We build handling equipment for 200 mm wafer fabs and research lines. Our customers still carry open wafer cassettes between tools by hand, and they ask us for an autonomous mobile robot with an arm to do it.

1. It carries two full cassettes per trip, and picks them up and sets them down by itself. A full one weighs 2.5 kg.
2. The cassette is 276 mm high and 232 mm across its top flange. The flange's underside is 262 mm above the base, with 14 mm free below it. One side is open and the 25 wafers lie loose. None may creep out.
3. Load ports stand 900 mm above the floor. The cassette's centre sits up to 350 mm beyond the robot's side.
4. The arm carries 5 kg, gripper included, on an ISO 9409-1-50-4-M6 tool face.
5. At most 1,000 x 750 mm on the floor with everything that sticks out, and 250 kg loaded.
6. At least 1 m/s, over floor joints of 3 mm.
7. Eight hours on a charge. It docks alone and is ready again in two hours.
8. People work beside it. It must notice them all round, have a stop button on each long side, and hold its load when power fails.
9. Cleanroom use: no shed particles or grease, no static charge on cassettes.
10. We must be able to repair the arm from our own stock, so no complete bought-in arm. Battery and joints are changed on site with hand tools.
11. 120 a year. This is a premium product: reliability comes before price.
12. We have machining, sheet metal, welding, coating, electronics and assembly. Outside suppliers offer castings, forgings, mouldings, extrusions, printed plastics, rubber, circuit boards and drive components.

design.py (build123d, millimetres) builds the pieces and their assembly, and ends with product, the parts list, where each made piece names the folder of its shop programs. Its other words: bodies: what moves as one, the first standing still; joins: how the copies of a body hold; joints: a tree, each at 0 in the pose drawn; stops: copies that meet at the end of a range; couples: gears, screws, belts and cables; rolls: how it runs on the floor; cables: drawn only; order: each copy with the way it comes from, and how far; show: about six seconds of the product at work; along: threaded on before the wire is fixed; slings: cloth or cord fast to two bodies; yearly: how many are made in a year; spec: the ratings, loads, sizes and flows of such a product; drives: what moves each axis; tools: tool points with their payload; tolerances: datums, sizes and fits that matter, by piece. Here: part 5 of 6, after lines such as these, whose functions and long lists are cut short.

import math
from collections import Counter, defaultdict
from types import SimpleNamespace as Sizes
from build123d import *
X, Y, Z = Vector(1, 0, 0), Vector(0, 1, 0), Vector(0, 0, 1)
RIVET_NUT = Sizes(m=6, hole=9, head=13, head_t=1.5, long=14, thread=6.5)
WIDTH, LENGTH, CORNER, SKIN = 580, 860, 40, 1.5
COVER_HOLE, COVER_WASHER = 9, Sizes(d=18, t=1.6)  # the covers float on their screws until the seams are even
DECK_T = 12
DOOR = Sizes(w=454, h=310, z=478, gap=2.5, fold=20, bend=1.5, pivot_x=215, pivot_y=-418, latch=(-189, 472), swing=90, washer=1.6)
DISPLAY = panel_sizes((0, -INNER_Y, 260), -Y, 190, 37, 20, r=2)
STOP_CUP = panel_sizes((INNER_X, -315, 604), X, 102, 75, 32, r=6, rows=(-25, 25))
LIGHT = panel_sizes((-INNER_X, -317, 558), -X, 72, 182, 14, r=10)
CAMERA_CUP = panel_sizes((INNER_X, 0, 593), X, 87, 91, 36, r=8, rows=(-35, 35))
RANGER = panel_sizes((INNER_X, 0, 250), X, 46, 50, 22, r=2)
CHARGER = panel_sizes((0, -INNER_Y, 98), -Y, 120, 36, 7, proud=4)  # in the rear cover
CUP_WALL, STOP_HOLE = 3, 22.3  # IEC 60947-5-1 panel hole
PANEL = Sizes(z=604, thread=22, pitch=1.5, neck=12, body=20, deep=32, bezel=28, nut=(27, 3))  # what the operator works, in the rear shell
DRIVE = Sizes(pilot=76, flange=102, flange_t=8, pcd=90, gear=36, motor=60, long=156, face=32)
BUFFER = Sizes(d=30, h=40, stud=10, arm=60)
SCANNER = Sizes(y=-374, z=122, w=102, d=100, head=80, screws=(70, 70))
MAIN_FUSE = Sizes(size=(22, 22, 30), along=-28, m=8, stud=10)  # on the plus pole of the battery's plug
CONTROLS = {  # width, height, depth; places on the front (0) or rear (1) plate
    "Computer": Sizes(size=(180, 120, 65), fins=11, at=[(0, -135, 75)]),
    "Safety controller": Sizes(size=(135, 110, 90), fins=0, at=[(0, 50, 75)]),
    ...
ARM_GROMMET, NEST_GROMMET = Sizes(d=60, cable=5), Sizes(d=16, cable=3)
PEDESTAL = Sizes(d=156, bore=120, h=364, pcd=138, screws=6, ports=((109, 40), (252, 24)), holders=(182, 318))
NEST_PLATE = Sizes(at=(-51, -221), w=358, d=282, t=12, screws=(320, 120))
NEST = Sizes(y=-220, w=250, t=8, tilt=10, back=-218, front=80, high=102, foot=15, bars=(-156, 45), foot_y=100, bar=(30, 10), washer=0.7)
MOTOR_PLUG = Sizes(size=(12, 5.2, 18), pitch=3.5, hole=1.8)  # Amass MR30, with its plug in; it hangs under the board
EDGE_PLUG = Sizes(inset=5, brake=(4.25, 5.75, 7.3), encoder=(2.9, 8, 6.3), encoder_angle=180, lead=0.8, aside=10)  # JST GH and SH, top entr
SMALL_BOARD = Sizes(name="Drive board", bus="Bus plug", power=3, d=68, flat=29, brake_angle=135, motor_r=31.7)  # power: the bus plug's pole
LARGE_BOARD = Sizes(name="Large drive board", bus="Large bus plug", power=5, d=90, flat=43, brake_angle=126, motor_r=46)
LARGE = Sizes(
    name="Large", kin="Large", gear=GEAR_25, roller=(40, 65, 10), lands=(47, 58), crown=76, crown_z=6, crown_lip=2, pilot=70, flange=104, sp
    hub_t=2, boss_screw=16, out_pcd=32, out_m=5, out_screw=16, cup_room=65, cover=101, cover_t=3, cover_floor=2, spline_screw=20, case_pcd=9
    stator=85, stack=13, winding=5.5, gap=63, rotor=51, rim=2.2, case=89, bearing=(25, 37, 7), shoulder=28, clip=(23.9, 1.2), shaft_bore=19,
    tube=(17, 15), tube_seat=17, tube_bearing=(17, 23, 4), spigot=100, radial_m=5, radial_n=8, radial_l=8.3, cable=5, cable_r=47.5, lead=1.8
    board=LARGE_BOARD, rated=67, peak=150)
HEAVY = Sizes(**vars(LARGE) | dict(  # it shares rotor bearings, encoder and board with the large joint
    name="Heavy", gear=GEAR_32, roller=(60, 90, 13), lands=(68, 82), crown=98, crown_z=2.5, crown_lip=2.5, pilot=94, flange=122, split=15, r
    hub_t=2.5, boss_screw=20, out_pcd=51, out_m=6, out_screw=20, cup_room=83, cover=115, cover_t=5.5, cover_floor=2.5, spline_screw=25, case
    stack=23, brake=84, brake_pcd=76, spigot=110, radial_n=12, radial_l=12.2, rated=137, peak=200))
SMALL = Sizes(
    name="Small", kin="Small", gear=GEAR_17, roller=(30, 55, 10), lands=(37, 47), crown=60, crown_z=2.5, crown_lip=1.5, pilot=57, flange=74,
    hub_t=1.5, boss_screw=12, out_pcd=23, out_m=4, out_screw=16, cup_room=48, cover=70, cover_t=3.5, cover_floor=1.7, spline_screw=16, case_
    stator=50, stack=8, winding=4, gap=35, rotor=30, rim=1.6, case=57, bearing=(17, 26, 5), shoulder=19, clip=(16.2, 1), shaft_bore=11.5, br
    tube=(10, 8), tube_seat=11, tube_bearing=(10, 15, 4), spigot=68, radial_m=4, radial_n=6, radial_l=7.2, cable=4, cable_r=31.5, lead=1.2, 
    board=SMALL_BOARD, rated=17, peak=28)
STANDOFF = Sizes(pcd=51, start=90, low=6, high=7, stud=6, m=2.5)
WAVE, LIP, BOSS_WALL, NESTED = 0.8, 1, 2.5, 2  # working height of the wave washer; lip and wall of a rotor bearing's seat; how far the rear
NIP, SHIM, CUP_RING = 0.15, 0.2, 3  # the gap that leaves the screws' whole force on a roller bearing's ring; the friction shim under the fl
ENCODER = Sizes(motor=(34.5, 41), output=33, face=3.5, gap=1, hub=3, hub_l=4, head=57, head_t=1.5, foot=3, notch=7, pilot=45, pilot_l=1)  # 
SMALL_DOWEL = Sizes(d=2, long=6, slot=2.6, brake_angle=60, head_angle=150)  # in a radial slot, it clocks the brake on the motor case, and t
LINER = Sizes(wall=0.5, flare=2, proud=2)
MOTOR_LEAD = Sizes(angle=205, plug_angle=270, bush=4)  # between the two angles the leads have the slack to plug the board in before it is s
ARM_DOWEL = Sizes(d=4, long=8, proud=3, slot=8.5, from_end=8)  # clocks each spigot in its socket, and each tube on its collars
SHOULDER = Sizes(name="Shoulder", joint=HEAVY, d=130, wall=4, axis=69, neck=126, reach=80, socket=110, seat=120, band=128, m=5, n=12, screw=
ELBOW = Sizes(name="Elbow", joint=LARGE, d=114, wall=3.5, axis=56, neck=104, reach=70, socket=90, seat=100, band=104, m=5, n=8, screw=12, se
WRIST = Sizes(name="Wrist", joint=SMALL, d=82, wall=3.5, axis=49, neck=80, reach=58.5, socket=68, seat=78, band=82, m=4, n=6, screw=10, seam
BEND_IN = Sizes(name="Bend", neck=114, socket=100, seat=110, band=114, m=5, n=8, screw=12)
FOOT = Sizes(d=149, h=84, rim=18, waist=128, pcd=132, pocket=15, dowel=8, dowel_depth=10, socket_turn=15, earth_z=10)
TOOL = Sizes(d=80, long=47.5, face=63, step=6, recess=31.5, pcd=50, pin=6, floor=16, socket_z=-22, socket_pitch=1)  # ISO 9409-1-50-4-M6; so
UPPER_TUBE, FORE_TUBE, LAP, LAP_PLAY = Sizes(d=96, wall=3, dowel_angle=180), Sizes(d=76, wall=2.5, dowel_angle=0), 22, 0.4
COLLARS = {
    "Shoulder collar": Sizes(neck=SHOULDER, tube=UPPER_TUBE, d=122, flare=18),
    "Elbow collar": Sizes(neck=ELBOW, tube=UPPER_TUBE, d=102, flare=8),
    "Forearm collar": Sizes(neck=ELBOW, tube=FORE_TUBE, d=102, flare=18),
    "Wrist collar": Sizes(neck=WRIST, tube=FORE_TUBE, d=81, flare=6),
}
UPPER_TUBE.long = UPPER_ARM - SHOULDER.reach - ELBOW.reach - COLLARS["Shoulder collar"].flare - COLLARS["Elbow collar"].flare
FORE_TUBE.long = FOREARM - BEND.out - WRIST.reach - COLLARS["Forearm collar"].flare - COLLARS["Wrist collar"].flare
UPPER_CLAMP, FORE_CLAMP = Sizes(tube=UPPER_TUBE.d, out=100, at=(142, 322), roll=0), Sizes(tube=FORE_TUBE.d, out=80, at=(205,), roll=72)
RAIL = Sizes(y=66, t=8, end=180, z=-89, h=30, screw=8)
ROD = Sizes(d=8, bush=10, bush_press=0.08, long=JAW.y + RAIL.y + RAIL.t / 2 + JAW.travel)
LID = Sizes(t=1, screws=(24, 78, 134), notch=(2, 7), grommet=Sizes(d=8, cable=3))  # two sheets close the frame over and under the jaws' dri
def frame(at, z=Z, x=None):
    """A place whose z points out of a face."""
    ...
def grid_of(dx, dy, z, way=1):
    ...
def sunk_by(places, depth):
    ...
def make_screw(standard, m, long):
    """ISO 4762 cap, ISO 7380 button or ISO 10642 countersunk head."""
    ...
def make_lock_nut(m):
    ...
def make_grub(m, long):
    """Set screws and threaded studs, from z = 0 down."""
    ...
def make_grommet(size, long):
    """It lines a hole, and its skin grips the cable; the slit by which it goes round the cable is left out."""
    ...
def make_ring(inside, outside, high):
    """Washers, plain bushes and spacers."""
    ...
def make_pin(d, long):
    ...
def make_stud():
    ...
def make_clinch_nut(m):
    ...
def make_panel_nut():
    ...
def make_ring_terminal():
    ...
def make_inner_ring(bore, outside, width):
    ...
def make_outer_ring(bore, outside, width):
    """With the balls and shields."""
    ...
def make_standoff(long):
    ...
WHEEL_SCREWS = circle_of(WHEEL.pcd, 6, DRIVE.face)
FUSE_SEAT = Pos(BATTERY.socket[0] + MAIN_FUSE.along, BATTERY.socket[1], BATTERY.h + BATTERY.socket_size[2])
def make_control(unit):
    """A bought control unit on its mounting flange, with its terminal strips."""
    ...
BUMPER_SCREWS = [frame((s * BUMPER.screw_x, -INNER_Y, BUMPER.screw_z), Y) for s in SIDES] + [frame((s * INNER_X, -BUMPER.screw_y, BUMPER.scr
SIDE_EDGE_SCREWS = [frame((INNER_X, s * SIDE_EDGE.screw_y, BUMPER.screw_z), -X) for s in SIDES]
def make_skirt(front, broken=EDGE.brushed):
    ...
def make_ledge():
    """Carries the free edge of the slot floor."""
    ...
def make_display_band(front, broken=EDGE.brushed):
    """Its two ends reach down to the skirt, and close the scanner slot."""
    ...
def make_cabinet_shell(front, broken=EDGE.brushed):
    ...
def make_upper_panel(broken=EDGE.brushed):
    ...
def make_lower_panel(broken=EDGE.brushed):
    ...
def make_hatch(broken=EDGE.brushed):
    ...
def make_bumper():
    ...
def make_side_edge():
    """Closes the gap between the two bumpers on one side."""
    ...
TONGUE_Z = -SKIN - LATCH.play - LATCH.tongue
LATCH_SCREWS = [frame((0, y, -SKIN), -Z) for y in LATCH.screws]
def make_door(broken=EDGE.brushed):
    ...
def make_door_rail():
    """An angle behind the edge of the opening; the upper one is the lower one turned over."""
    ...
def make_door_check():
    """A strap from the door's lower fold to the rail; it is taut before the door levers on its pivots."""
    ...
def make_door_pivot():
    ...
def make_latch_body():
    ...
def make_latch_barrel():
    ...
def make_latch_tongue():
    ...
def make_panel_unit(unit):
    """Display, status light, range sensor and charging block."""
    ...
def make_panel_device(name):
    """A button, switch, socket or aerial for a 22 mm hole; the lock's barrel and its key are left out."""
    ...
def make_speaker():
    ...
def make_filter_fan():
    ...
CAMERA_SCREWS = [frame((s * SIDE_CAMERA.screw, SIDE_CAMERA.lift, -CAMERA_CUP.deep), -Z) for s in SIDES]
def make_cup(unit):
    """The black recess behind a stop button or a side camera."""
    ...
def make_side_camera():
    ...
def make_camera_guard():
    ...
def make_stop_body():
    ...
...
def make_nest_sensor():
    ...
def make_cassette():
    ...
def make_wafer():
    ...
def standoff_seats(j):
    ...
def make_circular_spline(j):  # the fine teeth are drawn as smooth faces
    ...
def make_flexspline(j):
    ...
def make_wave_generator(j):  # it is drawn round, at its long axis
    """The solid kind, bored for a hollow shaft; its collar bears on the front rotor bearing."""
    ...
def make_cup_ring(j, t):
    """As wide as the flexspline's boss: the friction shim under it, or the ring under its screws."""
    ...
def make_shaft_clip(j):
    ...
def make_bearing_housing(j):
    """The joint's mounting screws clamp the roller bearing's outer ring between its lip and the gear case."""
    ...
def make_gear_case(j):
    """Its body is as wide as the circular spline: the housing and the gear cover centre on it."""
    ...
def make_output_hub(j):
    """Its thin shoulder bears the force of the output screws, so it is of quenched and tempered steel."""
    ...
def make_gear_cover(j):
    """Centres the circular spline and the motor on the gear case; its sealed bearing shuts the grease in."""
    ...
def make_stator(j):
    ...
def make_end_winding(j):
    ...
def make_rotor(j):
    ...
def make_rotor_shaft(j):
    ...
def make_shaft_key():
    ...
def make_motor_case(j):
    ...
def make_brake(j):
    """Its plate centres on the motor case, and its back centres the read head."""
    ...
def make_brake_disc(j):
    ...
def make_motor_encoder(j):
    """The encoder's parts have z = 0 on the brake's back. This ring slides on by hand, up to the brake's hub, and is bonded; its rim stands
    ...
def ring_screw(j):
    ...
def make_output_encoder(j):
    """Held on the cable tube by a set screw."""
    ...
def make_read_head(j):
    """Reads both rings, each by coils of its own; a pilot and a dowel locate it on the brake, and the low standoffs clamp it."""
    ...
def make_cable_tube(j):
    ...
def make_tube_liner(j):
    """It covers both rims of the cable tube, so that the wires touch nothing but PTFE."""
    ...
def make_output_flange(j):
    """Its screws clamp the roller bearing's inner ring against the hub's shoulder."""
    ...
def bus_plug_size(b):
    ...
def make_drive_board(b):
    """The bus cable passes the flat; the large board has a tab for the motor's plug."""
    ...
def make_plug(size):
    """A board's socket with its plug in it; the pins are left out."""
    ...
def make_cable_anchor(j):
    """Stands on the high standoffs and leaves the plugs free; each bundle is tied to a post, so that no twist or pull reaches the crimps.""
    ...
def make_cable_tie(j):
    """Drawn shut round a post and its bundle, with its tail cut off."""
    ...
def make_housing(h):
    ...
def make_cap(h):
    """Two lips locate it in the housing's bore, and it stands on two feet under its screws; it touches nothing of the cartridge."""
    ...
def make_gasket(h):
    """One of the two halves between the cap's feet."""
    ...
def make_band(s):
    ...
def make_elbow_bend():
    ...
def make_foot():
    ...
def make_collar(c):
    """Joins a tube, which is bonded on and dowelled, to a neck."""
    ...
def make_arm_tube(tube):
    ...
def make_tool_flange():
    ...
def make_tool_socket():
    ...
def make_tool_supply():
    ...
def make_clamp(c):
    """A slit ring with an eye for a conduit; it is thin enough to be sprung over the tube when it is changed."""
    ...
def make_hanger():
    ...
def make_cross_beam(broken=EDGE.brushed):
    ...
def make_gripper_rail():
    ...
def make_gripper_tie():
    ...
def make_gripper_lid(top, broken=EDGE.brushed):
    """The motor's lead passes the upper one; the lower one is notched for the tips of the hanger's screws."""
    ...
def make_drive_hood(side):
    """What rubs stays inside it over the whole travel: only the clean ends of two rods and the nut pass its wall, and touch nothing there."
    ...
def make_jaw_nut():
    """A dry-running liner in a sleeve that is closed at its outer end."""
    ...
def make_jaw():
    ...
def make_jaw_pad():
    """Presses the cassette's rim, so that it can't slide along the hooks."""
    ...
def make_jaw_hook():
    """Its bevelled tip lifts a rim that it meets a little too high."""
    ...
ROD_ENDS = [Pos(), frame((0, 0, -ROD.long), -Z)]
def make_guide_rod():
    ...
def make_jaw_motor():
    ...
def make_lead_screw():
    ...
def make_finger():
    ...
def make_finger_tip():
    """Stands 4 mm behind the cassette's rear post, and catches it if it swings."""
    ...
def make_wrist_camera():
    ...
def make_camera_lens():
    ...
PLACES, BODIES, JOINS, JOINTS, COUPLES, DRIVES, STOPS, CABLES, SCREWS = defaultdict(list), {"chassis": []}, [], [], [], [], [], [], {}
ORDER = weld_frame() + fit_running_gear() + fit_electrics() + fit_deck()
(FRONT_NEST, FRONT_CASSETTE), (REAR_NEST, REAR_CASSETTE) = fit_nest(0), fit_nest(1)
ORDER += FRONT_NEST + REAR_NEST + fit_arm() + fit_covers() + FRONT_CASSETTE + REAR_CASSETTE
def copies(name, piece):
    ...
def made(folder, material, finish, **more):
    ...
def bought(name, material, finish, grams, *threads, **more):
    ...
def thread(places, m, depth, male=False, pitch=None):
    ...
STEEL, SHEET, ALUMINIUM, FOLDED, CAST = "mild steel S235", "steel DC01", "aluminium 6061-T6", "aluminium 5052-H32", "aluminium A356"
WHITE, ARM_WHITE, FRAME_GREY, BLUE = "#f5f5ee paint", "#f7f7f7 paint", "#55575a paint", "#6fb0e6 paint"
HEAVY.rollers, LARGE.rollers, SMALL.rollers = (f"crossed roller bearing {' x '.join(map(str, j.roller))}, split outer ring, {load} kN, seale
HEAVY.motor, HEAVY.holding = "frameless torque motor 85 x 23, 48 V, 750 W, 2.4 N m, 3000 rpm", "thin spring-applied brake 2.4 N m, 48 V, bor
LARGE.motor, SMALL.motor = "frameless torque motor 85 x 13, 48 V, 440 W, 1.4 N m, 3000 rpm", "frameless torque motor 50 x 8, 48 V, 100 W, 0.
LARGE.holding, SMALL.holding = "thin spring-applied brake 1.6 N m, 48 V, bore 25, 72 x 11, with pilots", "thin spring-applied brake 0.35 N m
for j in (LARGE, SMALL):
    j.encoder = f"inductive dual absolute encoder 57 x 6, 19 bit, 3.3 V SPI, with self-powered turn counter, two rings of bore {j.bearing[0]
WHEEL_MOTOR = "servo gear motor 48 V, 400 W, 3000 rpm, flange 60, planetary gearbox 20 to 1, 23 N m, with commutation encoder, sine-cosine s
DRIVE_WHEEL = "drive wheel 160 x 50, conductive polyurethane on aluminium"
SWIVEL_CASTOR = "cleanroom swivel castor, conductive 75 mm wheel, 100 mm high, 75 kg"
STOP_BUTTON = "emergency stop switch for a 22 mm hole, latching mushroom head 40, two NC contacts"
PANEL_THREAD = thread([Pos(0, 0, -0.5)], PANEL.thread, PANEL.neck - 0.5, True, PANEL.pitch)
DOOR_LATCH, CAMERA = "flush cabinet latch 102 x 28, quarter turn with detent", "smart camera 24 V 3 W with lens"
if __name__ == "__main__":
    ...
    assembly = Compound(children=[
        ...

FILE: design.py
        *copies("Wheel servo drive", make_control(CONTROLS["Wheel servo drive"])),  # Wheel servo drive
        *copies("Braking resistor", make_control(CONTROLS["Braking resistor"])),  # Braking resistor
        *copies("Branch fuses", make_control(CONTROLS["Branch fuses"])),  # Branch fuses
        *copies("Charging relay", make_control(CONTROLS["Charging relay"])),  # Charging relay
        *copies("Radio", make_control(CONTROLS["Radio"])),  # Radio
        *copies("Front skirt", make_skirt(True)),  # Front skirt
        *copies("Rear skirt", make_skirt(False)),  # Rear skirt
        *copies("Skirt ledge", make_ledge()),  # Skirt ledge
        *copies("Front band", make_display_band(True)),  # Front band
        *copies("Rear band", make_display_band(False)),  # Rear band
        *copies("Front shell", make_cabinet_shell(True)),  # Front shell
        *copies("Rear shell", make_cabinet_shell(False)),  # Rear shell
        *copies("Upper side panel", make_upper_panel()),  # Upper side panel
        *copies("Lower side panel", make_lower_panel()),  # Lower side panel
        *copies("Hatch", make_hatch()),  # Hatch
        *copies("Bumper", make_bumper()),  # Bumper
        *copies("Side edge", make_side_edge()),  # Side edge
        *copies("Door", make_door()),  # Door
        *copies("Door rail", make_door_rail()),  # Door rail
        *copies("Door pivot", make_door_pivot()),  # Door pivot
        *copies("Door check", make_door_check()),  # Door check
        *copies("Door washer", make_ring(6.4, 12, DOOR.washer)),  # Door washer
        *copies("Latch body", make_latch_body()),  # Latch body
        *copies("Latch barrel", make_latch_barrel()),  # Latch barrel
        *copies("Latch tongue", make_latch_tongue()),  # Latch tongue
        *copies("Large washer", make_ring(4.3, 12, 1)),  # Large washer
        *copies("Cover washer", make_ring(6.4, COVER_WASHER.d, COVER_WASHER.t)),  # Cover washer
        *copies("Display", make_panel_unit(DISPLAY)),  # Display
        *copies("Speaker", make_speaker()),  # Speaker
        *copies("Status light", make_panel_unit(LIGHT)),  # Status light
        *copies("Range sensor", make_panel_unit(RANGER)),  # Range sensor
        *copies("Charging block", make_panel_unit(CHARGER)),  # Charging block
        *copies("Filter fan", make_filter_fan()),  # Filter fan
        *copies("Reset button", make_panel_device("Reset button")),  # Reset button
        *copies("Mode switch", make_panel_device("Mode switch")),  # Mode switch
        *copies("Brake release button", make_panel_device("Brake release button")),  # Brake release button
        *copies("Service socket", make_panel_device("Service socket")),  # Service socket
        *copies("Charge inlet", make_panel_device("Charge inlet")),  # Charge inlet
        *copies("Antenna", make_panel_device("Antenna")),  # Antenna
        *copies("Panel nut", make_panel_nut()),  # Panel nut
        *copies("Stop cup", make_cup(STOP_CUP)),  # Stop cup
        *copies("Stop button body", make_stop_body()),  # Stop button body
        *copies("Stop button head", make_stop_head()),  # Stop button head
        *copies("Stop button nut", make_ring(22, 29, 6)),  # Stop button nut
        *copies("Stop button contacts", make_stop_contacts()),  # Stop button contacts
        *copies("Camera cup", make_cup(CAMERA_CUP)),  # Camera cup
        *copies("Side camera", make_side_camera()),  # Side camera
        *copies("Camera guard", make_camera_guard()),  # Camera guard
        *copies("Flush stud", make_stud()),  # Flush stud
        *copies("Clinch nut M4", make_clinch_nut(4)),  # Clinch nut M4
        *copies("Clinch nut M5", make_clinch_nut(5)),  # Clinch nut M5
        *copies("Lock nut M3", make_lock_nut(3)),  # Lock nut M3
        *copies("Lock nut M4", make_lock_nut(4)),  # Lock nut M4
        *copies("Lock nut M5", make_lock_nut(5)),  # Lock nut M5
        *copies("Lock washer M6", make_ring(6.4, 10, NEST.washer)),  # Lock washer M6
        *copies("Arm grommet", make_grommet(ARM_GROMMET, DECK_T)),  # Arm grommet
        *copies("Nest grommet", make_grommet(NEST_GROMMET, DECK_T + NEST_PLATE.t)),  # Nest grommet
        *copies("Deck", make_deck()),  # Deck
        *copies("Pedestal", make_pedestal()),  # Pedestal
        *copies("Large port plug", make_port_plug(PEDESTAL.ports[0][1])),  # Large port plug
        *copies("Small port plug", make_port_plug(PEDESTAL.ports[1][1])),  # Small port plug
        *copies("Conduit holder", make_conduit_holder()),  # Conduit holder
        *copies("Nest plate", make_nest_plate()),  # Nest plate
        *copies("Nest foot", make_nest_foot()),  # Nest foot
        *copies("Nest cheek", make_nest_cheek()),  # Nest cheek
        *copies("Nest front", make_nest_front()),  # Nest front
        *copies("Nest back", make_nest_back()),  # Nest back
        *copies("Nest tray", make_nest_tray()),  # Nest tray
        *copies("Nest bar", make_nest_bar()),  # Nest bar
        *copies("Nest guide", make_nest_guide()),  # Nest guide
        *copies("Nest sensor", make_nest_sensor()),  # Nest sensor
        *copies("Ring terminal", make_ring_terminal()),  # Ring terminal
        *copies("Cassette", make_cassette()),  # Cassette
        *copies("Wafer", make_wafer()),  # Wafer
        *copies("Foot", make_foot()),  # Foot
        *copies("Foot dowel", make_pin(FOOT.dowel, 20)),  # Foot dowel
        *copies("Shoulder housing", make_housing(SHOULDER)),  # Shoulder housing
        *copies("Elbow housing", make_housing(ELBOW)),  # Elbow housing
        *copies("Wrist housing", make_housing(WRIST)),  # Wrist housing
        *copies("Elbow bend", make_elbow_bend()),  # Elbow bend
        *copies("Shoulder cap", make_cap(SHOULDER)),  # Shoulder cap
        *copies("Elbow cap", make_cap(ELBOW)),  # Elbow cap
        *copies("Wrist cap", make_cap(WRIST)),  # Wrist cap
        *copies("Shoulder gasket", make_gasket(SHOULDER)),  # Shoulder gasket
        *copies("Elbow gasket", make_gasket(ELBOW)),  # Elbow gasket
        *copies("Wrist gasket", make_gasket(WRIST)),  # Wrist gasket
        *copies("Shoulder band", make_band(SHOULDER)),  # Shoulder band
        *copies("Elbow band", make_band(BEND_IN)),  # Elbow band
        *copies("Elbow neck band", make_band(ELBOW)),  # Elbow neck band
        *copies("Wrist band", make_band(WRIST)),  # Wrist band
        *copies("Upper arm tube", make_arm_tube(UPPER_TUBE)),  # Upper arm tube
        *copies("Forearm tube", make_arm_tube(FORE_TUBE)),  # Forearm tube
        *copies("Shoulder collar", make_collar(COLLARS["Shoulder collar"])),  # Shoulder collar
        *copies("Elbow collar", make_collar(COLLARS["Elbow collar"])),  # Elbow collar
        *copies("Forearm collar", make_collar(COLLARS["Forearm collar"])),  # Forearm collar
        *copies("Wrist collar", make_collar(COLLARS["Wrist collar"])),  # Wrist collar
        *copies("Upper arm clamp", make_clamp(UPPER_CLAMP)),  # Upper arm clamp
        *copies("Forearm clamp", make_clamp(FORE_CLAMP)),  # Forearm clamp
        *copies("Arm dowel", make_pin(ARM_DOWEL.d, ARM_DOWEL.long)),  # Arm dowel
        *copies("Heavy circular spline", make_circular_spline(HEAVY)),  # Heavy circular spline
        *copies("Heavy flexspline", make_flexspline(HEAVY)),  # Heavy flexspline
        *copies("Heavy wave generator", make_wave_generator(HEAVY)),  # Heavy wave generator
        *copies("Heavy friction shim", make_cup_ring(HEAVY, SHIM)),  # Heavy friction shim
        *copies("Heavy cup ring", make_cup_ring(HEAVY, CUP_RING)),  # Heavy cup ring
        *copies("Heavy roller bearing inner", make_inner_ring(*HEAVY.roller)),  # Heavy roller bearing inner
        *copies("Heavy roller bearing outer", make_outer_ring(*HEAVY.roller)),  # Heavy roller bearing outer
        *copies("Heavy bearing housing", make_bearing_housing(HEAVY)),  # Heavy bearing housing
        *copies("Heavy gear case", make_gear_case(HEAVY)),  # Heavy gear case
        *copies("Heavy output hub", make_output_hub(HEAVY)),  # Heavy output hub
        *copies("Heavy gear cover", make_gear_cover(HEAVY)),  # Heavy gear cover
        *copies("Heavy tube liner", make_tube_liner(HEAVY)),  # Heavy tube liner
        *copies("Heavy stator", make_stator(HEAVY)),  # Heavy stator
        *copies("Heavy end winding", make_end_winding(HEAVY)),  # Heavy end winding
        *copies("Heavy rotor", make_rotor(HEAVY)),  # Heavy rotor
        *copies("Heavy rotor shaft", make_rotor_shaft(HEAVY)),  # Heavy rotor shaft
        *copies("Heavy motor case", make_motor_case(HEAVY)),  # Heavy motor case
        *copies("Heavy brake", make_brake(HEAVY)),  # Heavy brake
        *copies("Heavy brake disc", make_brake_disc(HEAVY)),  # Heavy brake disc
        *copies("Heavy cable tube", make_cable_tube(HEAVY)),  # Heavy cable tube
        *copies("Heavy output flange", make_output_flange(HEAVY)),  # Heavy output flange
        *copies("Large circular spline", make_circular_spline(LARGE)),  # Large circular spline
        *copies("Large flexspline", make_flexspline(LARGE)),  # Large flexspline
        *copies("Large wave generator", make_wave_generator(LARGE)),  # Large wave generator
        *copies("Large friction shim", make_cup_ring(LARGE, SHIM)),  # Large friction shim
        *copies("Large cup ring", make_cup_ring(LARGE, CUP_RING)),  # Large cup ring
        *copies("Large roller bearing inner", make_inner_ring(*LARGE.roller)),  # Large roller bearing inner
        *copies("Large roller bearing outer", make_outer_ring(*LARGE.roller)),  # Large roller bearing outer
        *copies("Large bearing housing", make_bearing_housing(LARGE)),  # Large bearing housing
        *copies("Large gear case", make_gear_case(LARGE)),  # Large gear case
        *copies("Large output hub", make_output_hub(LARGE)),  # Large output hub
        *copies("Large gear cover", make_gear_cover(LARGE)),  # Large gear cover
        *copies("Large tube liner", make_tube_liner(LARGE)),  # Large tube liner
        *copies("Large shaft circlip", make_shaft_clip(LARGE)),  # Large shaft circlip
        *copies("Large cable anchor", make_cable_anchor(LARGE)),  # Large cable anchor
        *copies("Large cable tie", make_cable_tie(LARGE)),  # Large cable tie
        *copies("Large stator", make_stator(LARGE)),  # Large stator
        *copies("Large end winding", make_end_winding(LARGE)),  # Large end winding
        *copies("Large rotor", make_rotor(LARGE)),  # Large rotor
        *copies("Large rotor shaft", make_rotor_shaft(LARGE)),  # Large rotor shaft
        *copies("Large motor case", make_motor_case(LARGE)),  # Large motor case
        *copies("Large rotor bearing inner", make_inner_ring(*LARGE.bearing)),  # Large rotor bearing inner
        *copies("Large rotor bearing outer", make_outer_ring(*LARGE.bearing)),  # Large rotor bearing outer
        *copies("Large wave washer", make_ring(LARGE.bearing[1] - 4, LARGE.bearing[1] - 0.4, WAVE)),  # Large wave washer
        *copies("Large brake", make_brake(LARGE)),  # Large brake
        *copies("Large brake disc", make_brake_disc(LARGE)),  # Large brake disc
        *copies("Large motor encoder", make_motor_encoder(LARGE)),  # Large motor encoder
        *copies("Large output encoder", make_output_encoder(LARGE)),  # Large output encoder
        *copies("Large read head", make_read_head(LARGE)),  # Large read head
        *copies("Large tube bearing inner", make_inner_ring(*LARGE.tube_bearing)),  # Large tube bearing inner
        *copies("Large tube bearing outer", make_outer_ring(*LARGE.tube_bearing)),  # Large tube bearing outer
        *copies("Large cable tube", make_cable_tube(LARGE)),  # Large cable tube
        *copies("Large output flange", make_output_flange(LARGE)),  # Large output flange
        *copies("Small circular spline", make_circular_spline(SMALL)),  # Small circular spline
        *copies("Small flexspline", make_flexspline(SMALL)),  # Small flexspline
        *copies("Small wave generator", make_wave_generator(SMALL)),  # Small wave generator
        *copies("Small friction shim", make_cup_ring(SMALL, SHIM)),  # Small friction shim
        *copies("Small cup ring", make_cup_ring(SMALL, CUP_RING)),  # Small cup ring
        *copies("Small roller bearing inner", make_inner_ring(*SMALL.roller)),  # Small roller bearing inner
        *copies("Small roller bearing outer", make_outer_ring(*SMALL.roller)),  # Small roller bearing outer
        *copies("Small bearing housing", make_bearing_housing(SMALL)),  # Small bearing housing
        *copies("Small gear case", make_gear_case(SMALL)),  # Small gear case
        *copies("Small output hub", make_output_hub(SMALL)),  # Small output hub
        *copies("Small gear cover", make_gear_cover(SMALL)),  # Small gear cover
        *copies("Small tube liner", make_tube_liner(SMALL)),  # Small tube liner
        *copies("Small shaft circlip", make_shaft_clip(SMALL)),  # Small shaft circlip
        *copies("Small cable anchor", make_cable_anchor(SMALL)),  # Small cable anchor
        *copies("Small cable tie", make_cable_tie(SMALL)),  # Small cable tie
        *copies("Small stator", make_stator(SMALL)),  # Small stator
        *copies("Small end winding", make_end_winding(SMALL)),  # Small end winding
        *copies("Small rotor", make_rotor(SMALL)),  # Small rotor
        *copies("Small rotor shaft", make_rotor_shaft(SMALL)),  # Small rotor shaft
        *copies("Small motor case", make_motor_case(SMALL)),  # Small motor case
        *copies("Small rotor bearing inner", make_inner_ring(*SMALL.bearing)),  # Small rotor bearing inner
        *copies("Small rotor bearing outer", make_outer_ring(*SMALL.bearing)),  # Small rotor bearing outer
        *copies("Small wave washer", make_ring(SMALL.bearing[1] - 4, SMALL.bearing[1] - 0.4, WAVE)),  # Small wave washer
        *copies("Small brake", make_brake(SMALL)),  # Small brake
        *copies("Small brake disc", make_brake_disc(SMALL)),  # Small brake disc
        *copies("Small motor encoder", make_motor_encoder(SMALL)),  # Small motor encoder
        *copies("Small output encoder", make_output_encoder(SMALL)),  # Small output encoder
        *copies("Small read head", make_read_head(SMALL)),  # Small read head
        *copies("Small tube bearing inner", make_inner_ring(*SMALL.tube_bearing)),  # Small tube bearing inner
        *copies("Small tube bearing outer", make_outer_ring(*SMALL.tube_bearing)),  # Small tube bearing outer
        *copies("Small cable tube", make_cable_tube(SMALL)),  # Small cable tube
        *copies("Small output flange", make_output_flange(SMALL)),  # Small output flange
        *copies("Lead bush", make_ring(2.2, MOTOR_LEAD.bush + 0.2, MOTOR_LEAD.bush)),  # Lead bush
        *copies("Shaft key", make_shaft_key()),  # Shaft key
        *copies("Small dowel", make_pin(SMALL_DOWEL.d, SMALL_DOWEL.long)),  # Small dowel
        *copies("Set screw M2.5x3, nylon patch", make_grub(2.5, ENCODER.hub)),  # Set screw M2.5x3, nylon patch
        *copies("Low standoff", make_standoff(STANDOFF.low)),  # Low standoff
        *copies("High standoff", make_standoff(STANDOFF.high)),  # High standoff
        *copies("Drive board", make_drive_board(SMALL_BOARD)),  # Drive board
        *copies("Motor plug", make_plug(MOTOR_PLUG.size)),  # Motor plug
        *copies("Large drive board", make_drive_board(LARGE_BOARD)),  # Large drive board
        *copies("Large bus plug", make_plug(bus_plug_size(LARGE_BOARD))),  # Large bus plug
        *copies("Brake plug", make_plug(EDGE_PLUG.brake)),  # Brake plug
        *copies("Encoder plug", make_plug(EDGE_PLUG.encoder)),  # Encoder plug
        *copies("Bus plug", make_plug(bus_plug_size(SMALL_BOARD))),  # Bus plug
        *copies("Tool flange", make_tool_flange()),  # Tool flange
        *copies("Tool supply", make_tool_supply()),  # Tool supply
        *copies("Tool socket", make_tool_socket()),  # Tool socket
        *copies("Tool dowel", make_pin(TOOL.pin, 16)),  # Tool dowel
        *copies("Gripper hanger", make_hanger()),  # Gripper hanger
        *copies("Gripper cross beam", make_cross_beam()),  # Gripper cross beam
        *copies("Gripper rail", make_gripper_rail()),  # Gripper rail
        *copies("Gripper tie", make_gripper_tie()),  # Gripper tie
        *copies("Jaw", make_jaw()),  # Jaw
        *copies("Jaw pad", make_jaw_pad()),  # Jaw pad
        *copies("Set screw M4x8, nylon patch", make_grub(4, 8)),  # Set screw M4x8, nylon patch
        *copies("Jaw hook", make_jaw_hook()),  # Jaw hook
        *copies("Guide rod", make_guide_rod()),  # Guide rod
        *copies("Rod bush", make_ring(ROD.d + 0.04, ROD.bush + ROD.bush_press, RAIL.t)),  # Rod bush
        *copies("Jaw motor", make_jaw_motor()),  # Jaw motor
        *copies("Lead screw", make_lead_screw()),  # Lead screw
        *copies("Jaw nut", make_jaw_nut()),  # Jaw nut
        *copies("Left drive hood", make_drive_hood(1)),  # Left drive hood
        *copies("Right drive hood", make_drive_hood(-1)),  # Right drive hood
        *copies("Upper gripper lid", make_gripper_lid(True)),  # Upper gripper lid
        *copies("Lower gripper lid", make_gripper_lid(False)),  # Lower gripper lid
        *copies("Lid grommet", make_grommet(LID.grommet, LID.t + 2)),  # Lid grommet
        *copies("Finger stud, thread lock", make_grub(5, 20)),  # Finger stud, thread lock
        *copies("Steady finger", make_finger()),  # Steady finger
        *copies("Finger tip", make_finger_tip()),  # Finger tip
        *copies("Wrist camera", make_wrist_camera()),  # Wrist camera
        *copies("Wrist camera lens", make_camera_lens()),  # Wrist camera lens
        *copies("Countersunk screw M4x10, nylon patch", make_screw(*SCREWS["Countersunk screw M4x10, nylon patch"])),  # Countersunk screw M4x10, nylon patch
        *copies("Countersunk screw M5x12, nylon patch", make_screw(*SCREWS["Countersunk screw M5x12, nylon patch"])),  # Countersunk screw M5x12, nylon patch
        *copies("Countersunk screw M5x16, nylon patch", make_screw(*SCREWS["Countersunk screw M5x16, nylon patch"])),  # Countersunk screw M5x16, nylon patch
        *copies("Countersunk screw M6x20", make_screw(*SCREWS["Countersunk screw M6x20"])),  # Countersunk screw M6x20
        *copies("Countersunk screw M8x20, nylon patch", make_screw(*SCREWS["Countersunk screw M8x20, nylon patch"])),  # Countersunk screw M8x20, nylon patch
        *copies("Cap screw M2.5x6, nylon patch", make_screw(*SCREWS["Cap screw M2.5x6, nylon patch"])),  # Cap screw M2.5x6, nylon patch
        *copies("Cap screw M2.5x8, nylon patch", make_screw(*SCREWS["Cap screw M2.5x8, nylon patch"])),  # Cap screw M2.5x8, nylon patch
        *copies("Cap screw M2.5x16", make_screw(*SCREWS["Cap screw M2.5x16"])),  # Cap screw M2.5x16
        *copies("Cap screw M2.5x25, nylon patch", make_screw(*SCREWS["Cap screw M2.5x25, nylon patch"])),  # Cap screw M2.5x25, nylon patch
        *copies("Cap screw M3x8, nylon patch", make_screw(*SCREWS["Cap screw M3x8, nylon patch"])),  # Cap screw M3x8, nylon patch
        *copies("Cap screw M3x12", make_screw(*SCREWS["Cap screw M3x12"])),  # Cap screw M3x12
        *copies("Cap screw M3x16", make_screw(*SCREWS["Cap screw M3x16"])),  # Cap screw M3x16
        *copies("Cap screw M3x20", make_screw(*SCREWS["Cap screw M3x20"])),  # Cap screw M3x20
        *copies("Cap screw M4x12", make_screw(*SCREWS["Cap screw M4x12"])),  # Cap screw M4x12
        *copies("Cap screw M4x12, nylon patch", make_screw(*SCREWS["Cap screw M4x12, nylon patch"])),  # Cap screw M4x12, nylon patch
        *copies("Cap screw M4x16", make_screw(*SCREWS["Cap screw M4x16"])),  # Cap screw M4x16
        *copies("Cap screw M4x20", make_screw(*SCREWS["Cap screw M4x20"])),  # Cap screw M4x20
        *copies("Cap screw M5x10, nylon patch", make_screw(*SCREWS["Cap screw M5x10, nylon patch"])),  # Cap screw M5x10, nylon patch
        *copies("Cap screw M5x16", make_screw(*SCREWS["Cap screw M5x16"])),  # Cap screw M5x16
        *copies("Cap screw M5x20", make_screw(*SCREWS["Cap screw M5x20"])),  # Cap screw M5x20
        *copies("Cap screw M6x16", make_screw(*SCREWS["Cap screw M6x16"])),  # Cap screw M6x16
        *copies("Cap screw M6x20", make_screw(*SCREWS["Cap screw M6x20"])),  # Cap screw M6x20
        *copies("Cap screw M8x12, nylon patch", make_screw(*SCREWS["Cap screw M8x12, nylon patch"])),  # Cap screw M8x12, nylon patch
        *copies("Cap screw M8x35", make_screw(*SCREWS["Cap screw M8x35"])),  # Cap screw M8x35
        *copies("Cap screw M10x30", make_screw(*SCREWS["Cap screw M10x30"])),  # Cap screw M10x30
        *copies("Button screw M3x6, nylon patch", make_screw(*SCREWS["Button screw M3x6, nylon patch"])),  # Button screw M3x6, nylon patch
        *copies("Button screw M3x8, nylon patch", make_screw(*SCREWS["Button screw M3x8, nylon patch"])),  # Button screw M3x8, nylon patch
        *copies("Button screw M3x16", make_screw(*SCREWS["Button screw M3x16"])),  # Button screw M3x16

        *copies("Button screw M4x6, nylon patch", make_screw(*SCREWS["Button screw M4x6, nylon patch"])),  # Button screw M4x6, nylon patch
        *copies("Button screw M4x8, nylon patch", make_screw(*SCREWS["Button screw M4x8, nylon patch"])),  # Button screw M4x8, nylon patch
        *copies("Button screw M4x16", make_screw(*SCREWS["Button screw M4x16"])),  # Button screw M4x16
        *copies("Button screw M4x16, nylon patch", make_screw(*SCREWS["Button screw M4x16, nylon patch"])),  # Button screw M4x16, nylon patch
        *copies("Button screw M4x20", make_screw(*SCREWS["Button screw M4x20"])),  # Button screw M4x20
        *copies("Button screw M5x8, nylon patch", make_screw(*SCREWS["Button screw M5x8, nylon patch"])),  # Button screw M5x8, nylon patch
        *copies("Button screw M5x10, nylon patch", make_screw(*SCREWS["Button screw M5x10, nylon patch"])),  # Button screw M5x10, nylon patch
        *copies("Button screw M5x25", make_screw(*SCREWS["Button screw M5x25"])),  # Button screw M5x25
        *copies("Button screw M6x10, nylon patch", make_screw(*SCREWS["Button screw M6x10, nylon patch"])),  # Button screw M6x10, nylon patch
        *copies("Button screw M6x20", make_screw(*SCREWS["Button screw M6x20"])),  # Button screw M6x20
    ])

product = {
    "name": "Autonomous mobile robot with six-axis arm and cassette gripper",
    "yearly": 120,
    "pieces": {
        "Base plate": made("base_plate", STEEL, FRAME_GREY),
        "Mid plate": made("mid_plate", STEEL, FRAME_GREY),
        "Bulkhead": made("bulkhead", STEEL, FRAME_GREY),
        "Core web": made("core_web", STEEL, FRAME_GREY),
        "Rib": made("rib", STEEL, FRAME_GREY),
        "Pivot lug": made("pivot_lug", STEEL, FRAME_GREY),
        "Skirt lug": made("skirt_lug", STEEL, FRAME_GREY),
        "Band lug": made("band_lug", STEEL, FRAME_GREY),
        "Post": made("post", STEEL, FRAME_GREY),
        "Sill": made("sill", STEEL, FRAME_GREY),
        "Beam": made("beam", STEEL, FRAME_GREY),
        "Stringer": made("stringer", STEEL, FRAME_GREY),
        "Deck pad": made("deck_pad", STEEL, FRAME_GREY),
        "Rivet nut": bought("rivet nut M6, flat head 13, for a 9 mm hole in a wall to 3 mm", "zinc steel", "zinc steel", 4.3, thread([Pos(0, 0, RIVET_NUT.thread - RIVET_NUT.long)], 6, RIVET_NUT.thread)),
        "Edge trim": bought("self-adhesive edge trim, cut to length", "PVC", "black plastic", 6),
        "Cable clip": bought("self-adhesive cable clip 48 x 26, opening", "PA6", "white plastic", 5),
        "Pivot boss": made("pivot_boss", STEEL, FRAME_GREY),
        "Side rocker": made("side_rocker", STEEL, FRAME_GREY),
        "Cross rocker": made("cross_rocker", STEEL, FRAME_GREY),
        "Castor pad": made("castor_pad", STEEL, FRAME_GREY),
        "Pivot pin": made("pivot_pin", "stainless steel 303", "stainless steel"),
        "Pivot bush": bought("PTFE-lined bush with flange, 16 x 18 x 12", "PTFE-lined bronze", "bronze", 7),
        "Circlip": bought("shaft circlip DIN 471 16 x 1", "spring steel", "blackened steel", 0.7, flexible=True),
        "Rocker buffer": bought("rubber stop buffer 30 x 40, stud M8 x 10", "rubber NR", "black rubber", 45, thread([Pos()], 8, BUFFER.stud, True)),
        "Castor plate": bought(SWIVEL_CASTOR, "zinc steel", "zinc steel", 153),
        "Castor fork": bought(SWIVEL_CASTOR, "zinc steel", "zinc steel", 194),
        "Castor wheel": bought(SWIVEL_CASTOR, "polyurethane", "grey plastic", 87),
        "Wheel motor": bought(WHEEL_MOTOR, "steel and aluminium", "black paint", 3400),
        "Wheel motor output": bought(WHEEL_MOTOR, "alloy steel", "bright steel", 450, thread(WHEEL_SCREWS, 6, DRIVE.face - 20.5)),
        "Wheel centre": bought(DRIVE_WHEEL, "aluminium", "aluminium", 700),
        "Tyre": bought(DRIVE_WHEEL, "polyurethane", "#c98a1e plastic", 330),
        "Slot floor": made("slot_floor", SHEET, "#8d8e8a paint"),
        "Scanner stand": made("scanner_stand", SHEET, FRAME_GREY),
        "Safety scanner": bought("safety laser scanner 24 V 4 W, 275 degrees, with window", "aluminium and PC", "black plastic", 670, thread(grid_of(*SCANNER.screws, 0, -1), 5, 9)),
        "Battery tray": made("battery_tray", SHEET, FRAME_GREY),
        "Battery strap": made("battery_strap", SHEET, FRAME_GREY),
        "Battery pad": bought("self-adhesive foam pad 100 x 50 x 6", "foam", "black foam", 5),
        "Battery": bought("lithium battery pack 48 V 45 Ah, 2160 Wh, with management board that reports by CAN and wakes on charge, protection, thermistor, plug and two handles", "steel case", "#2f7f9a paint", 23000,
                          thread([FUSE_SEAT], MAIN_FUSE.m, MAIN_FUSE.stud + 2)),
        "Front control plate": made("front_control_plate", "galvanised steel DX51D", "zinc steel"),
        "Rear control plate": made("rear_control_plate", "galvanised steel DX51D", "zinc steel"),
        "Computer": bought("fanless navigation computer 24 V 35 W, with inertial unit, CAN and Ethernet switch", "aluminium", "black anodised", 1600),
        "Safety controller": bought("safety controller 24 V 5 W, two channels, with speed monitoring by two sine-cosine encoder inputs, field switching, manual reset and relay outputs", "PC", "yellow plastic", 600),
        "Main fuse": bought("battery terminal fuse 58 V 60 A with holder and insulating cap, M8", "ceramic, copper and PA6", "red plastic", 60, thread([Pos()], MAIN_FUSE.m, MAIN_FUSE.stud, True)),
        "Isolator": bought("battery isolator switch 58 V 100 A, 2 poles", "PA6", "red plastic", 220),
        "Contactor": bought("DC contactor 58 V 80 A with precharge, coil 24 V", "PA6", "dark grey plastic", 350),
        "Fuse block": bought("fuse block 58 V with minus bar and fuses of 2, 10, 15, 15, 20, 20 and 40 A", "PA6", "black plastic", 250),
        "Converter": bought("DC converter 48 V to 24 V, 10 A", "aluminium", "aluminium", 550),
        "Arm controller": bought("arm controller 48 V DC, 12 A, logic 24 V, with safe stop 1, two tested 48 V outputs for safe torque off, and braking chopper", "aluminium", "aluminium", 4000),
        "Wheel servo drive": bought("servo drive 48 V, 12 A, 36 A peak, logic 24 V, with safe stops 1 and 2, brake output and release input", "aluminium", "dark grey paint", 400),
        "Braking resistor": bought("braking resistor 5 ohm, aluminium housed", "aluminium", "#b99a4a paint", 150),
        "Branch fuses": bought("fuse module 24 V with fuses of 1, 4, 4 and 4 A", "PA6", "grey plastic", 80),
        "Charging relay": bought("charging relay 58 V 40 A, 2 poles, coil 24 V, with mirror contact", "PA6", "black plastic", 180),
        "Radio": bought("industrial WLAN client 24 V 4 W, 2.4 and 5 GHz", "aluminium", "dark grey paint", 220),
        "Front skirt": made("front_skirt", SHEET, WHITE),
        "Rear skirt": made("rear_skirt", SHEET, WHITE),
        "Skirt ledge": made("skirt_ledge", STEEL, WHITE),
        "Front band": made("front_band", SHEET, WHITE),
        "Rear band": made("rear_band", SHEET, WHITE),
        "Front shell": made("front_shell", SHEET, WHITE),
        "Rear shell": made("rear_shell", SHEET, WHITE),
        "Upper side panel": made("upper_side_panel", SHEET, WHITE),
        "Lower side panel": made("lower_side_panel", SHEET, WHITE),
        "Hatch": made("hatch", SHEET, WHITE),
        "Bumper": bought("safety edge 26 x 12 on a tapped rail, formed to the body, with two leads", "rubber EPDM", "black rubber", 420, thread(sunk_by(BUMPER_SCREWS, SKIN), 4, 8)),
        "Side edge": bought("safety edge 26 x 12 on a tapped rail, 265 long, with end resistor", "rubber EPDM", "black rubber", 105, thread(sunk_by(SIDE_EDGE_SCREWS, SKIN), 4, 8)),
        "Door": made("door", SHEET, WHITE),
        "Door rail": made("door_rail", SHEET, WHITE),
        "Door pivot": bought("stainless shoulder screw ISO 7379, 6 x 10, M5", "stainless steel", "stainless steel", 6, thread([Pos()], 5, 9.5, True)),
        "Door check": bought("door check strap 225 long, with two eyes", "webbing", "black plastic", 3),
        "Door washer": {"bought": "NYLON M6"},
        "Latch body": bought(DOOR_LATCH, "zinc", "satin chrome", 110, thread(sunk_by(LATCH_SCREWS, SKIN), 4, 6)),
        "Latch barrel": bought(DOOR_LATCH, "zinc", "satin chrome", 10, thread([frame((0, 0, TONGUE_Z + 0.15), -Z)], 4, 8)),
        "Latch tongue": made("latch_tongue", "stainless steel 304", "stainless steel"),
        "Large washer": bought("large washer ISO 7093 M4", "steel", "zinc steel", 0.8),
        "Cover washer": bought("large washer ISO 7093, 6.4 x 18 x 1.6", "steel", "blackened steel", 2.8),
        "Display": bought("LED matrix display 190 x 37, 24 V 3 W", "PC", "#3a3c3e plastic", 160),
        "Speaker": bought("loudspeaker 66, 8 ohm 3 W", "steel", "black paint", 110),
        "Status light": bought("LED status light 182 x 72, 24 V 3 W", "PC", "#6c6d6d plastic", 170),
        "Range sensor": bought("safety range sensor 24 V 2 W, 3D, 100 degrees, two safe outputs", "PC", "#4c4d4d plastic", 60),
        "Charging block": bought("charging contact block, 2 poles 58 V 30 A and 2 pilot contacts", "PA6 and copper", "black plastic", 116),
        "Filter fan": bought("filter fan 120, 24 V 6 W, with guard and HEPA cartridge", "ABS", "dark grey plastic", 600),
        "Reset button": bought("piezo push button 22 mm, 24 V, lit", "aluminium", "blue anodised", 25, PANEL_THREAD),
        "Mode switch": bought("panel key switch 22 mm, 2 positions, 24 V", "PA6 and brass", "satin chrome", 40, PANEL_THREAD),
        "Brake release button": bought("piezo push button 22 mm, 24 V, on while it is held", "aluminium", "black anodised", 25, PANEL_THREAD),
        "Service socket": bought("panel socket 22 mm for Ethernet, pendant and outside supply, with cap", "PA6", "black plastic", 20, PANEL_THREAD),
        "Charge inlet": bought("panel socket 22 mm for the hand charger, 58 V 10 A, touch-proof, with cap", "PA6", "black plastic", 20, PANEL_THREAD),
        "Antenna": bought("WLAN puck antenna 2.4 and 5 GHz for a 22 mm hole", "ASA", "white plastic", 20, PANEL_THREAD),
        "Panel nut": bought("thin panel nut M22x1.5, hexagon 27, 3 thick, brass", "brass", "nickel", 7, thread([Pos(0, 0, PANEL.nut[1])], PANEL.thread, PANEL.nut[1], False, PANEL.pitch)),
        "Stop cup": made("stop_cup", "PA12", "black plastic"),
        "Stop button body": bought(STOP_BUTTON, "PA6", "black plastic", 14, thread([Pos(0, 0, -0.5)], 22, 12.5, True, 1.5)),
        "Stop button head": bought(STOP_BUTTON, "PA6", "red plastic", 14),
        "Stop button nut": bought(STOP_BUTTON, "PA6", "grey plastic", 4, thread([Pos(0, 0, 6)], 22, 6, False, 1.5)),
        "Stop button contacts": bought(STOP_BUTTON, "PA6", "grey plastic", 28),
        "Camera cup": made("camera_cup", "PA12", "black plastic"),
        "Side camera": bought("docking camera 24 V 3 W", "aluminium", "black paint", 140, thread(sunk_by(CAMERA_SCREWS, CUP_WALL), 3, 7)),
        "Camera guard": made("camera_guard", STEEL, WHITE),
        "Flush stud": {"bought": "STUD M3x10", "finish": WHITE},
        "Clinch nut M4": {"bought": "CLINCH M4"},
        "Clinch nut M5": {"bought": "CLINCH M5"},
        "Lock nut M3": {"bought": "ISO10511 M3"},
        "Lock nut M4": {"bought": "ISO10511 M4"},
        "Lock nut M5": {"bought": "ISO7040 M5"},
        "Lock washer M6": bought("ribbed safety washer 6.4 x 10 x 0.7", "spring steel", "blackened steel", 0.3),
        "Arm grommet": bought("split cable grommet for a 60 mm hole, 12 long", "rubber EPDM", "black rubber", 24),
        "Nest grommet": bought("split cable grommet for a 16 mm hole, 24 long", "rubber EPDM", "black rubber", 5),
        "Deck": made("deck", ALUMINIUM, WHITE),
        "Pedestal": made("pedestal", ALUMINIUM, ARM_WHITE),
        "Large port plug": bought("blind grommet 40", "rubber EPDM", "#55565c rubber", 9),
        "Small port plug": bought("blind grommet 24", "rubber EPDM", "#85868a rubber", 4),
        "Conduit holder": made("conduit_holder", "PA12", "#a2a3a1 plastic"),
        "Nest plate": made("nest_plate", ALUMINIUM, WHITE),
        "Nest foot": bought("rubber buffer mount 25 x 15 M6, stud 10 mm and tapped hole", "rubber NR", "black rubber", 22, thread([Pos()], 6, 10, True), thread([Pos(0, 0, NEST.foot)], 6, 6)),
        "Nest cheek": made("nest_cheek", ALUMINIUM, WHITE),
        "Nest front": made("nest_front", ALUMINIUM, WHITE),
        "Nest back": made("nest_back", ALUMINIUM, WHITE),
        "Nest tray": made("nest_tray", ALUMINIUM, "black anodised"),
        "Nest bar": made("nest_bar", ALUMINIUM, "black anodised"),
        "Nest guide": made("nest_guide", "acetal (POM)", "dark grey plastic"),
        "Nest sensor": bought("photoelectric sensor 24 V", "PBT", "black plastic", 12),
        "Ring terminal": bought("bare ring terminal 2.5 mm2, M4", "copper, tinned", "tin", 1.2),
        "Cassette": bought("wafer cassette 200 mm, 25 slots", "antistatic polymer", "#ecece4 plastic", 1200, prop=True),
        "Wafer": bought("silicon wafer 200 mm", "silicon", "#4a4b4c plastic", 53, prop=True),
        "Foot": made("foot", ALUMINIUM, ARM_WHITE),
        "Foot dowel": {"bought": "ISO2338 8x20"},
        "Shoulder housing": made("shoulder_housing", CAST, ARM_WHITE),
        "Elbow housing": made("elbow_housing", CAST, ARM_WHITE),
        "Wrist housing": made("wrist_housing", CAST, ARM_WHITE),
        "Elbow bend": made("elbow_bend", CAST, ARM_WHITE),
        "Shoulder cap": made("shoulder_cap", "PA12", BLUE),
        "Elbow cap": made("elbow_cap", "PA12", BLUE),
        "Wrist cap": made("wrist_cap", "PA12", BLUE),
        "Shoulder gasket": made("shoulder_gasket", "foam", "light grey foam"),
        "Elbow gasket": made("elbow_gasket", "foam", "light grey foam"),
        "Wrist gasket": made("wrist_gasket", "foam", "light grey foam"),
        "Shoulder band": made("shoulder_band", "rubber NBR", "#6e6f70 rubber"),
        "Elbow band": made("elbow_band", "rubber NBR", "#6e6f70 rubber"),
        "Elbow neck band": made("elbow_neck_band", "rubber NBR", "#6e6f70 rubber"),
        "Wrist band": made("wrist_band", "rubber NBR", "#6e6f70 rubber"),
        "Upper arm tube": made("upper_arm_tube", ALUMINIUM, "#e9e9ea paint"),
        "Forearm tube": made("forearm_tube", ALUMINIUM, "#e9e9ea paint"),
        "Shoulder collar": made("shoulder_collar", ALUMINIUM, "#e9e9ea paint"),
        "Elbow collar": made("elbow_collar", ALUMINIUM, "#e9e9ea paint"),
        "Forearm collar": made("forearm_collar", ALUMINIUM, "#e9e9ea paint"),
        "Wrist collar": made("wrist_collar", ALUMINIUM, "#e9e9ea paint"),
        "Upper arm clamp": made("upper_arm_clamp", "PA12", "#8e8f8e plastic"),
        "Forearm clamp": made("forearm_clamp", "PA12", "#8e8f8e plastic"),
        "Arm dowel": {"bought": "ISO2338 4x8"},
        "Heavy circular spline": bought(HEAVY.reducer, "cast iron", "grey steel", HEAVY.gear.grams[0]),
        "Heavy flexspline": bought(HEAVY.reducer, "alloy steel", "bright steel", HEAVY.gear.grams[1]),
        "Heavy wave generator": bought(HEAVY.reducer, "bearing steel", "bright steel", HEAVY.gear.grams[2]),
        "Heavy friction shim": bought(f"diamond-coated friction shim for the flexspline of size {HEAVY.gear.size}, {SHIM} thick", "spring steel", "nickel", 2.3),
        "Heavy cup ring": made("heavy_cup_ring", "steel C45", "bright steel"),
        "Heavy roller bearing inner": bought(HEAVY.rollers, "bearing steel", "bright steel", 90),
        "Heavy roller bearing outer": bought(HEAVY.rollers, "bearing steel", "bright steel", 210),
        "Heavy bearing housing": made("heavy_bearing_housing", "aluminium 7075-T6", "aluminium"),
        "Heavy gear case": made("heavy_gear_case", "aluminium 7075-T6", "aluminium"),
        "Heavy output hub": made("heavy_output_hub", "alloy steel 42CrMo4", "bright steel"),
        "Heavy gear cover": made("heavy_gear_cover", "aluminium 7075-T6", "aluminium"),
        "Heavy tube liner": bought(f"PTFE liner for a tube of bore {HEAVY.tube[1]}, wall {LINER.wall}, one end flared, cut to length", "PTFE", "white plastic", 10),
        "Heavy stator": bought(HEAVY.motor, "laminated silicon steel", "steel", 290),
        "Heavy end winding": bought(HEAVY.motor, "copper, potted", "copper", 84),
        "Heavy rotor": bought(HEAVY.motor, "steel ring with neodymium magnets", "nickel", 168),
        "Heavy rotor shaft": made("heavy_rotor_shaft", "aluminium 7075-T6", "aluminium"),
        "Heavy motor case": made("heavy_motor_case", ALUMINIUM, "aluminium"),
        "Heavy brake": bought(HEAVY.holding, "steel", "blackened steel", 370, thread(standoff_seats(HEAVY), STANDOFF.m, STANDOFF.stud - ENCODER.foot + 2)),
        "Heavy brake disc": bought(HEAVY.holding, "steel with friction lining", "#7a6a50 paint", 45),
        "Heavy cable tube": made("heavy_cable_tube", "stainless steel 304", "stainless steel"),
        "Heavy output flange": made("heavy_output_flange", "aluminium 7075-T6", "aluminium"),
        "Large circular spline": bought(LARGE.reducer, "cast iron", "grey steel", LARGE.gear.grams[0]),
        "Large flexspline": bought(LARGE.reducer, "alloy steel", "bright steel", LARGE.gear.grams[1]),
        "Large wave generator": bought(LARGE.reducer, "bearing steel", "bright steel", LARGE.gear.grams[2]),
        "Large friction shim": bought(f"diamond-coated friction shim for the flexspline of size {LARGE.gear.size}, {SHIM} thick", "spring steel", "nickel", 1.3),
        "Large cup ring": made("large_cup_ring", "steel C45", "bright steel"),
        "Large roller bearing inner": bought(LARGE.rollers, "bearing steel", "bright steel", 40),
        "Large roller bearing outer": bought(LARGE.rollers, "bearing steel", "bright steel", 120),
        "Large bearing housing": made("large_bearing_housing", "aluminium 7075-T6", "aluminium"),
        "Large gear case": made("large_gear_case", "aluminium 7075-T6", "aluminium"),
        "Large output hub": made("large_output_hub", "alloy steel 42CrMo4", "bright steel"),
        "Large gear cover": made("large_gear_cover", "aluminium 7075-T6", "aluminium"),
        "Large tube liner": bought(f"PTFE liner for a tube of bore {LARGE.tube[1]}, wall {LINER.wall}, one end flared, cut to length", "PTFE", "white plastic", 7),
        "Large shaft circlip": bought("shaft circlip DIN 471 25 x 1.2", "spring steel", "blackened steel", 1.9, flexible=True),
        "Large cable anchor": made("large_cable_anchor", "PA12", "white plastic"),
        "Large cable tie": bought("cable tie 2.5 x 100, nylon, 80 N", "PA6", "white plastic", 0.2, flexible=True),
        "Large stator": bought(LARGE.motor, "laminated silicon steel", "steel", 164),
        "Large end winding": bought(LARGE.motor, "copper, potted", "copper", 84),
        "Large rotor": bought(LARGE.motor, "steel ring with neodymium magnets", "nickel", 95),
        "Large rotor shaft": made("large_rotor_shaft", "aluminium 7075-T6", "aluminium"),
        "Large motor case": made("large_motor_case", ALUMINIUM, "aluminium"),
        "Large rotor bearing inner": {"bought": "BEARING 6805"},
        "Large rotor bearing outer": {"bought": "BEARING 6805"},
        "Large wave washer": bought("wave washer for bearing 6805, 0.3 thick, free height 1.8", "spring steel", "blackened steel", 0.6, flexible=True),
        "Large brake": bought(LARGE.holding, "steel", "blackened steel", 270, thread(standoff_seats(LARGE), STANDOFF.m, STANDOFF.stud - ENCODER.foot + 2)),
        "Large brake disc": bought(LARGE.holding, "steel with friction lining", "#7a6a50 paint", 35),
        "Large motor encoder": bought(LARGE.encoder, "FR4 on aluminium", "black anodised", 10),
        "Large output encoder": bought(LARGE.encoder, "FR4 on aluminium", "black anodised", 6, thread([ring_screw(LARGE)], 2.5, ENCODER.hub)),
        "Large read head": bought(LARGE.encoder, "FR4 in a PPS frame", "dark green plastic", 11),
        "Large tube bearing inner": bought("thin section ball bearing 6703, 17 x 23 x 4", "bearing steel", "bright steel", 1),
        "Large tube bearing outer": bought("thin section ball bearing 6703, 17 x 23 x 4", "bearing steel", "bright steel", 3),
        "Large cable tube": made("large_cable_tube", "stainless steel 304", "stainless steel"),
        "Large output flange": made("large_output_flange", "aluminium 7075-T6", "aluminium"),
        "Small circular spline": bought(SMALL.reducer, "cast iron", "grey steel", SMALL.gear.grams[0]),
        "Small flexspline": bought(SMALL.reducer, "alloy steel", "bright steel", SMALL.gear.grams[1]),
        "Small wave generator": bought(SMALL.reducer, "bearing steel", "bright steel", SMALL.gear.grams[2]),
        "Small friction shim": bought(f"diamond-coated friction shim for the flexspline of size {SMALL.gear.size}, {SHIM} thick", "spring steel", "nickel", 0.7),
        "Small cup ring": made("small_cup_ring", "steel C45", "bright steel"),
        "Small roller bearing inner": bought(SMALL.rollers, "bearing steel", "bright steel", 30),
        "Small roller bearing outer": bought(SMALL.rollers, "bearing steel", "bright steel", 90),
        "Small bearing housing": made("small_bearing_housing", "aluminium 7075-T6", "aluminium"),
        "Small gear case": made("small_gear_case", "aluminium 7075-T6", "aluminium"),
        "Small output hub": made("small_output_hub", "alloy steel 42CrMo4", "bright steel"),
        "Small gear cover": made("small_gear_cover", "aluminium 7075-T6", "aluminium"),
        "Small tube liner": bought(f"PTFE liner for a tube of bore {SMALL.tube[1]}, wall {LINER.wall}, one end flared, cut to length", "PTFE", "white plastic", 3),
        "Small shaft circlip": bought("shaft circlip DIN 471 17 x 1", "spring steel", "blackened steel", 0.8, flexible=True),
        "Small cable anchor": made("small_cable_anchor", "PA12", "white plastic"),
        "Small cable tie": bought("cable tie 2.5 x 100, nylon, 80 N", "PA6", "white plastic", 0.2, flexible=True),
        "Small stator": bought(SMALL.motor, "laminated silicon steel", "steel", 40),
        "Small end winding": bought(SMALL.motor, "copper, potted", "copper", 17),
        "Small rotor": bought(SMALL.motor, "steel ring with neodymium magnets", "nickel", 12),
        "Small rotor shaft": made("small_rotor_shaft", "aluminium 7075-T6", "aluminium"),
        "Small motor case": made("small_motor_case", ALUMINIUM, "aluminium"),
        "Small rotor bearing inner": {"bought": "BEARING 6803"},
        "Small rotor bearing outer": {"bought": "BEARING 6803"},
        "Small wave washer": bought("wave washer for bearing 6803, 0.3 thick, free height 1.8", "spring steel", "blackened steel", 0.6, flexible=True),
        "Small brake": bought(SMALL.holding, "steel", "blackened steel", 130, thread(standoff_seats(SMALL), STANDOFF.m, STANDOFF.stud - ENCODER.foot + 2)),
        "Small brake disc": bought(SMALL.holding, "steel with friction lining", "#7a6a50 paint", 18),
        "Small motor encoder": bought(SMALL.encoder, "FR4 on aluminium", "black anodised", 9),
        "Small output encoder": bought(SMALL.encoder, "FR4 on aluminium", "black anodised", 6, thread([ring_screw(SMALL)], 2.5, ENCODER.hub)),
        "Small read head": bought(SMALL.encoder, "FR4 in a PPS frame", "dark green plastic", 12),
        "Small tube bearing inner": bought("thin section ball bearing 6700, 10 x 15 x 4", "bearing steel", "bright steel", 0.4),
        "Small tube bearing outer": bought("thin section ball bearing 6700, 10 x 15 x 4", "bearing steel", "bright steel", 1.1),
        "Small cable tube": made("small_cable_tube", "stainless steel 304", "stainless steel"),
        "Small output flange": made("small_output_flange", "aluminium 7075-T6", "aluminium"),
        "Lead bush": bought("silicone grommet for a 4 mm hole and a lead to 2 mm", "silicone", "black rubber", 0.1),
        "Shaft key": bought("parallel key DIN 6885 A 2 x 2 x 6", "steel C45", "bright steel", 0.2),
        "Small dowel": {"bought": "ISO2338 2x6"},
        "Set screw M2.5x3, nylon patch": {"bought": "ISO4026 M2.5x3"},
        "Low standoff": bought("hexagon standoff M2.5 x 6 + 6", "brass", "brass", 1, thread([Pos()], 2.5, STANDOFF.stud, True), thread([Pos(0, 0, STANDOFF.low)], 2.5, 5)),
        "High standoff": bought("hexagon standoff M2.5 x 7 + 6", "brass", "brass", 1.2, thread([Pos()], 2.5, STANDOFF.stud, True), thread([Pos(0, 0, STANDOFF.high)], 2.5, 6)),
        "Drive board": made("drive_board", "FR4", "green"),
        "Motor plug": bought("keyed socket with plug, MR30, 3 poles 15 A, 30 A peak, pitch 3.5", "PA6", "yellow plastic", 3),
        "Large drive board": made("large_drive_board", "FR4", "green"),
        "Large bus plug": bought("keyed socket with top-entry plug, JST PUD, 16 poles 3 A, pitch 2", "PA6", "#e8e0c8 plastic", 2),
        "Brake plug": bought("keyed socket with top-entry plug, JST GH, 2 poles 1 A, pitch 1.25", "PA6", "#e8e0c8 plastic", 0.3),
        "Encoder plug": bought("keyed socket with top-entry plug, JST SH, 6 poles, pitch 1", "PA6", "#e8e0c8 plastic", 0.3),
        "Bus plug": bought("keyed socket with top-entry plug, JST PUD, 12 poles 3 A, pitch 2", "PA6", "#e8e0c8 plastic", 1.5),
        "Tool flange": made("tool_flange", ALUMINIUM, ARM_WHITE),
        "Tool supply": bought("DC converter module 48 V to 24 V, 2 A, short-circuit proof, 1 x 1 inch", "copper case, potted", "nickel", 20),
        "Tool socket": bought("circular socket M8, 8 poles, with plug", "brass", "nickel", 6, thread([Pos()], 8, 8, True, TOOL.socket_pitch)),
        "Tool dowel": {"bought": "ISO2338 6x16"},
        "Gripper hanger": made("gripper_hanger", ALUMINIUM, "#eeeeee paint"),
        "Gripper cross beam": made("gripper_cross_beam", ALUMINIUM, "#eeeeee paint"),
        "Gripper rail": made("gripper_rail", ALUMINIUM, "#eeeeee paint"),
        "Gripper tie": made("gripper_tie", ALUMINIUM, "#eeeeee paint"),
        "Jaw": made("jaw", ALUMINIUM, "#eeeeee paint"),
        "Jaw pad": bought("self-adhesive pad of conductive rubber 42 x 12 x 2", "rubber NBR", "grey rubber", 1.2),
        "Set screw M4x8, nylon patch": {"bought": "ISO4026 M4x8"},
        "Jaw hook": made("jaw_hook", "acetal (POM)", "grey plastic"),
        "Guide rod": bought("hard anodised aluminium shaft 8, cut to length, both ends tapped M4", "aluminium", "dark grey anodised", 28, thread(ROD_ENDS, 4, 10)),
        "Rod bush": bought("polymer plain bush 8 x 10 x 8", "bearing polymer", "#d9c76a plastic", 0.3),
